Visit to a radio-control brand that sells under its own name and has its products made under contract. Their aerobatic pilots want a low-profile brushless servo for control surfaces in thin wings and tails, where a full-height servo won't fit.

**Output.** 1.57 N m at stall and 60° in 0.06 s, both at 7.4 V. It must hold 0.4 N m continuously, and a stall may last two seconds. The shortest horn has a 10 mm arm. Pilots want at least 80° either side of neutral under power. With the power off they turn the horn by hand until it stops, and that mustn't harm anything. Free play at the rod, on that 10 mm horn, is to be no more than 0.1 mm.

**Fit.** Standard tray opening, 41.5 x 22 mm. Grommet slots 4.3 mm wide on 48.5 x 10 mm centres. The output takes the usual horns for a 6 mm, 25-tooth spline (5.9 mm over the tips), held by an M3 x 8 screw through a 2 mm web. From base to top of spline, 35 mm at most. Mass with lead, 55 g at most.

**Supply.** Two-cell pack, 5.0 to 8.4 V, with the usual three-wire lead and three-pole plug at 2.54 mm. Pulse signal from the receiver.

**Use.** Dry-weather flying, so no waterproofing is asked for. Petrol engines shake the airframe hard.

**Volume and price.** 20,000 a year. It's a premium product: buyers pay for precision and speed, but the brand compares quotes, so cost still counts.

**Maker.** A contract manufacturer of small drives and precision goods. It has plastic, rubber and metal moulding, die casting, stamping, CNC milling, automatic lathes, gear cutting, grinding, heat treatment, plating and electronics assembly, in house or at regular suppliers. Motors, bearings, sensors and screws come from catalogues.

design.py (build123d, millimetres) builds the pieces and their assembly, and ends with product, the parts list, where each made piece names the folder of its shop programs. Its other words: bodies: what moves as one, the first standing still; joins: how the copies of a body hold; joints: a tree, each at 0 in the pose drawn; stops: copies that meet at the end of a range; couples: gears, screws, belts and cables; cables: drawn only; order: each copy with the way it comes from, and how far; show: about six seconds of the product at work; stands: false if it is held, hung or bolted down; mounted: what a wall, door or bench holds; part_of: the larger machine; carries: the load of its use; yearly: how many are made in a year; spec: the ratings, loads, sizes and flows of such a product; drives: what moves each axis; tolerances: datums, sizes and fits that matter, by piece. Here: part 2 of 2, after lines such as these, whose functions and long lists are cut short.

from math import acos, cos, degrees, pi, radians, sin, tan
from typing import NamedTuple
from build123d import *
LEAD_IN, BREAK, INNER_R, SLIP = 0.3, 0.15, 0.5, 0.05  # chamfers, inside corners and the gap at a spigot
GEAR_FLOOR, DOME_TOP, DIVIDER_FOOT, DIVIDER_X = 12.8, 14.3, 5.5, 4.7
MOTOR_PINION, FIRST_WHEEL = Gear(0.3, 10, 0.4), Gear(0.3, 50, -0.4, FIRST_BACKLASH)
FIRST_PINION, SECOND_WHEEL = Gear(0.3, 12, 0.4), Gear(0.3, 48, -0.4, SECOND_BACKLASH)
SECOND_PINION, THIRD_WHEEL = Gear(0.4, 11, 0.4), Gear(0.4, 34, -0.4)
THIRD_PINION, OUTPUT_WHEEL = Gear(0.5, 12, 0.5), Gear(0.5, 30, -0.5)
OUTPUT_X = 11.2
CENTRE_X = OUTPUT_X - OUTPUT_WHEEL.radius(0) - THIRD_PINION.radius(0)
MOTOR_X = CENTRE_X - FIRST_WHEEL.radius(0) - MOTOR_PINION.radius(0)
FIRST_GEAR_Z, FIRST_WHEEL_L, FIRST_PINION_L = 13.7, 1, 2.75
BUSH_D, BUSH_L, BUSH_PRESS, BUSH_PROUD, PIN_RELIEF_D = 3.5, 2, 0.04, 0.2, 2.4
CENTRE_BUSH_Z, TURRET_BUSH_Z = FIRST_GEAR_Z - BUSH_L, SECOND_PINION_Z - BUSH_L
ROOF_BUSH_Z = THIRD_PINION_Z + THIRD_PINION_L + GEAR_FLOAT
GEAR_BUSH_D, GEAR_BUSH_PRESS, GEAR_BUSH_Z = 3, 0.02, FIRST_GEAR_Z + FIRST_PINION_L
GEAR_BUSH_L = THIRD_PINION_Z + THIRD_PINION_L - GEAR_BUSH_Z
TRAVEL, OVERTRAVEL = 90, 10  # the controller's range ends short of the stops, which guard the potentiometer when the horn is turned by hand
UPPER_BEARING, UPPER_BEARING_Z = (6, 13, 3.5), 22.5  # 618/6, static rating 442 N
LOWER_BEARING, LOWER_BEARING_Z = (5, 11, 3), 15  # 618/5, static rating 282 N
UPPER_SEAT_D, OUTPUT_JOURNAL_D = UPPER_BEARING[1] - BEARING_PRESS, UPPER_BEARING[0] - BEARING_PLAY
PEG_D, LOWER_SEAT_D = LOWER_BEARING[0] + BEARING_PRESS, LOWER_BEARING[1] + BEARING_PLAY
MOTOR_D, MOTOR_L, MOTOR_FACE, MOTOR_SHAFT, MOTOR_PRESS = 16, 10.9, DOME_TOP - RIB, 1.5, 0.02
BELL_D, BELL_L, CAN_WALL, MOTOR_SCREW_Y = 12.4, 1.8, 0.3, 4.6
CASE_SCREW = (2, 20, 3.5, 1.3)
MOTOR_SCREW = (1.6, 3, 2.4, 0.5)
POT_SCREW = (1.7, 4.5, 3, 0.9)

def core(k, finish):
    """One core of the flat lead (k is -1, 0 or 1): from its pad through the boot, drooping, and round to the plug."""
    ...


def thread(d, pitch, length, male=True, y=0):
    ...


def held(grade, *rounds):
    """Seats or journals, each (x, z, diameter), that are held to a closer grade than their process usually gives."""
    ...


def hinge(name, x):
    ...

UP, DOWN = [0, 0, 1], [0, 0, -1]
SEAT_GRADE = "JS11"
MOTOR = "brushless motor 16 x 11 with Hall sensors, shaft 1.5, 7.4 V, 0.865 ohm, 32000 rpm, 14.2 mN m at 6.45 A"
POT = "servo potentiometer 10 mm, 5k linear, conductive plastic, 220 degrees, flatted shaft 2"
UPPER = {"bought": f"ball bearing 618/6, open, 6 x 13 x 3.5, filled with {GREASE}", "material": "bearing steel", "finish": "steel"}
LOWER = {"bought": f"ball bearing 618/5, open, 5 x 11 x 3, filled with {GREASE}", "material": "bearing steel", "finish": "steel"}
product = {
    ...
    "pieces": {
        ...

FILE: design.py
        "Motor winding": {"bought": MOTOR, "material": "copper", "finish": "copper", "grams": 2.4},
        "Motor base": {"bought": MOTOR, "material": "PBT and brass", "finish": "black plastic", "grams": 0.8},
        "Motor rotor": {"bought": MOTOR, "material": "samarium-cobalt on steel", "finish": "steel", "grams": 3.6},
        "Potentiometer body": {"bought": POT, "material": "PBT and brass", "finish": "black plastic", "grams": 0.9},
        "Potentiometer shaft": {"bought": POT, "material": "brass", "finish": "brass", "grams": 0.3},
        "Upper bearing inner ring": {**UPPER, "grams": 0.45},
        "Upper bearing outer ring": {**UPPER, "grams": 1.4},
        "Lower bearing inner ring": {**LOWER, "grams": 0.3},
        "Lower bearing outer ring": {**LOWER, "grams": 0.85},
        "Case screw": {"bought": "thread-forming pan head screw 2 x 20, cross recess, JIS B 1122", "material": "steel",
                       "finish": "blackened steel", "grams": 0.5, "threads": [thread(CASE_SCREW[0], -0.63, CASE_SCREW[1])]},
        "Motor screw": {"bought": "miniature pan head screw M1.6 x 3, cross recess, JCIS 10-70, with locking patch", "material": "steel",
                        "finish": "nickel", "grams": 0.05, "threads": [thread(MOTOR_SCREW[0], 0.35, MOTOR_SCREW[1])]},
        "Potentiometer screw": {"bought": "thread-forming pan head screw 1.7 x 4.5, cross recess", "material": "steel",
                                "finish": "nickel", "grams": 0.1, "threads": [thread(POT_SCREW[0], -0.5, POT_SCREW[1])]},
        "Plug": {"bought": "servo plug, 3 poles at 2.54, keyed, gold-plated, 6 A peak, crimped on its lead", "material": "PA66 and brass",
                 "finish": "black plastic", "grams": 0.7},
    },
    "bodies": {
        "case": ["Middle case-1"],
        "output": ["Output gear-1", "Sensor coupling-1", "Potentiometer shaft-1",
                   "Upper bearing inner ring-1", "Lower bearing outer ring-1"],
        "third gear": ["Third pinion-1", "Third wheel-1", "Gear bush-1"],
        "second gear": ["Second pinion-1", "Second wheel-1"],
        "first gear": ["First pinion-1", "First wheel-1"],
        "rotor": ["Motor rotor-1", "Motor pinion-1"],
    },
    # The output gear slides into the upper bearing and over the lower one, so that it and the top case lift off; the long pin is shut in between gear floor and roof
    "joins": [
        ["Bush-1", "Middle case-1", "press"], ["Bush-2", "Middle case-1", "press"],
        ["Bush-3", "Top case-1", "press"], ["Bush-4", "Top case-1", "press"],
        ["Upper bearing outer ring-1", "Top case-1", "press"],
        ["Lower bearing inner ring-1", "Middle case-1", "press"],
        ["Sensor coupling-1", "Output gear-1", "press"],
        ["Gear bush-1", "Third pinion-1", "press"],
        ["Third pinion-1", "Third wheel-1", "press"], ["Second pinion-1", "Second wheel-1", "press"],
        ["First pinion-1", "First wheel-1", "press"], ["Motor pinion-1", "Motor rotor-1", "press"],
        ["Control board-1", "Motor base-1", "solder"], ["Control board-1", "Potentiometer body-1", "solder"],
        ["Cable boot-1", "Middle case-1", "clamp"], ["Cable boot-1", "Bottom cover-1", "clamp"],
    ],
    "joints": [
        {**hinge("output", OUTPUT_X), "range": [-TRAVEL, TRAVEL]},
        hinge("third gear", CENTRE_X), hinge("second gear", MOTOR_X), hinge("first gear", CENTRE_X), hinge("rotor", MOTOR_X),
    ],
    "stops": [{"joint": "output", "at": at, "between": ["Output gear-1", "Top case-1"]} for at in (-TRAVEL - OVERTRAVEL, TRAVEL + OVERTRAVEL)],
    "couples": [
        {"follows": "third gear", "drive": "output", "ratio": -OUTPUT_WHEEL.teeth / THIRD_PINION.teeth, "between": ["Third pinion-1", "Output gear-1"]},
        {"follows": "second gear", "drive": "third gear", "ratio": -THIRD_WHEEL.teeth / SECOND_PINION.teeth, "between": ["Second pinion-1", "Third wheel-1"]},
        {"follows": "first gear", "drive": "second gear", "ratio": -SECOND_WHEEL.teeth / FIRST_PINION.teeth, "between": ["First pinion-1", "Second wheel-1"]},
        {"follows": "rotor", "drive": "first gear", "ratio": -FIRST_WHEEL.teeth / MOTOR_PINION.teeth, "between": ["Motor pinion-1", "First wheel-1"]},
    ],
    "drives": [{"joint": "output", "by": ["Motor stator-1", "Motor rotor-1"], "rated": 0.4, "peak": 1.57, "speed": 1240, "brake": False}],
    # Battery rail: 7.4 V (5 to 8.4), 4.9 A at stall and 6 A at most, from the plug's middle pole to the board's bridge and regulator.
    # Logic rail: 3.3 V, 25 mA, from the regulator to the controller, the Hall sensors, the potentiometer and the thermistor.
    # Motor: three half bridges of 12 A transistors, through its three phase pins. Hall sensors: five pins, to the controller's inputs.
    # Current: the bridge returns through a 5 milliohm shunt, which the controller reads at both pads through its built-in amplifier;
    # it shortens the pulses at 6.7 A in the winding, also at 8.4 V and in a reversal,
    # and when that current times the pulses' share of the time, which is the draw from the pack, reaches the plug's 6 A.
    # Heat: a thermistor on the board lies against the motor's can. The controller falls back to 1.65 A after two seconds of stall, and cuts out at 85 C.
    # Potentiometer: three pins, the wiper to the controller's converter. Signal: the lead's grey core, through a resistor and a clamp.
    # There is no brake, fan, fuse or stop button; pulling the plug cuts the drive. Like others of its kind, the servo isn't sealed against water.
    # The position loop and these limits are firmware, which is loaded through three pads and isn't written here
    "cables": [core(-1, "black rubber"), core(0, "black rubber"), core(1, "#77787a plastic")],
    # The case's bushes are pressed in on a sizing mandrel. Grease goes into each bush and running bore before its pin or journal, and on all teeth and thrust faces.
    "order": [
        {"put": ["Middle case-1"]},
        {"put": ["Bush-1", "Bush-2"], "from": UP, "travel": 10},
        {"group": "first gear", "steps": [{"put": ["First wheel-1"]}, {"put": ["First pinion-1"], "from": UP, "travel": 5}]},
        {"put": ["@first gear"], "path": [[0, 0, DOME_TOP + SLIP - FIRST_GEAR_Z], [0, 22, 0]]},  # bore and teeth greased
        {"put": ["Long pin-1"], "from": UP, "travel": 16},
        {"put": ["Lower bearing inner ring-1", "Lower bearing outer ring-1"], "from": UP, "travel": 8},  # pressed by the inner ring
        {"group": "motor", "steps": [
            {"put": ["Motor can-1", "Motor stator-1", "Motor winding-1", "Motor base-1", "Motor rotor-1"]},
            {"put": ["Motor pinion-1"], "from": UP, "travel": 5}]},  # pressed against an anvil under the shaft's open far end
        {"put": ["@motor"], "from": DOWN, "travel": 15},
        {"put": ["Motor screw-1", "Motor screw-2"], "from": UP, "travel": 15},
        {"put": ["Potentiometer body-1", "Potentiometer shaft-1"], "from": DOWN, "travel": 20},
        {"put": ["Potentiometer screw-1", "Potentiometer screw-2"], "from": DOWN, "travel": 12},
        {"put": ["Control board-1", "Cable boot-1"], "from": DOWN, "travel": 8},  # the lead is already through the boot and on its pads
        {"put": ["Plug-1"], "from": UP, "travel": 30},
        {"group": "second gear", "steps": [{"put": ["Second wheel-1"]}, {"put": ["Second pinion-1"], "from": UP, "travel": 6}]},
        {"put": ["@second gear"], "from": UP, "travel": 12},  # journals and teeth greased
        {"group": "output", "steps": [{"put": ["Output gear-1"]}, {"put": ["Sensor coupling-1"], "from": DOWN, "travel": 6}]},
        {"put": ["@output"], "from": UP, "travel": 12},  # at mid-travel, teeth greased
        {"group": "third gear", "steps": [
            {"put": ["Third pinion-1"]},
            {"put": ["Third wheel-1"], "from": UP, "travel": 5},
            {"put": ["Gear bush-1"], "from": DOWN, "travel": 7}]},  # flush with the pinion's top; both presses close its bore, so it is reamed 2 H7 last
        {"put": ["@third gear"], "from": UP, "travel": 16},  # bore, thrust faces and teeth greased
        {"group": "top", "steps": [
            {"put": ["Top case-1"]},
            {"put": ["Bush-3", "Bush-4"], "from": DOWN, "travel": 18},
            {"put": ["Upper bearing inner ring-1", "Upper bearing outer ring-1"], "from": DOWN, "travel": 18}]},  # pressed by the outer ring
        {"put": ["@top"], "from": UP, "travel": 24},
        {"put": ["Bottom cover-1"], "from": DOWN, "travel": 8},
        {"put": [f"Case screw-{n}" for n in (1, 2, 3, 4)], "from": DOWN, "travel": 24},
    ],
    "show": [
        {"move": {"output": 60}, "seconds": 1}, {"move": {"output": -60}, "seconds": 1.5},
        {"move": {"output": 85}, "seconds": 1.3}, {"move": {"output": -85}, "seconds": 1.4}, {"move": {"output": 0}, "seconds": 0.8},
    ],
    # The moulds are tuned until the seats of bushes, bearings and motor lie about their drawn sizes
    "tolerances": {
        "Middle case": held(SEAT_GRADE, (CENTRE_X, CENTRE_BUSH_Z + BUSH_L / 2, BUSH_D), (MOTOR_X, TURRET_BUSH_Z + BUSH_L / 2, BUSH_D),
                            (OUTPUT_X, LOWER_BEARING_Z + LOWER_BEARING[2] / 2, PEG_D), (MOTOR_X, MOTOR_FACE - BELL_L / 2, BELL_D + SLIP)),
        "Top case": held(SEAT_GRADE, (CENTRE_X, ROOF_BUSH_Z + BUSH_L / 2, BUSH_D), (MOTOR_X, ROOF_BUSH_Z + BUSH_L / 2, BUSH_D),
                         (OUTPUT_X, UPPER_BEARING_Z + UPPER_BEARING[2] / 2, UPPER_SEAT_D)),
        "Gear bush": held("h7", (0, GEAR_BUSH_L / 2, GEAR_BUSH_D + GEAR_BUSH_PRESS)),
    },
    "carries": [{"on": ["Output gear-1"], "newtons": 157, "way": [0, 1, 0]}],  # a pushrod's force at stall on a 10 mm horn
    "stands": False,
    "mounted": ["Top case-1"],
    "part_of": "model aircraft",
    "spec": {
        "grams": 48, "volts": 7.4, "watts": 44,
        "loads": [{"joint": "output", "newton_metres": 1.57}],
    },
}
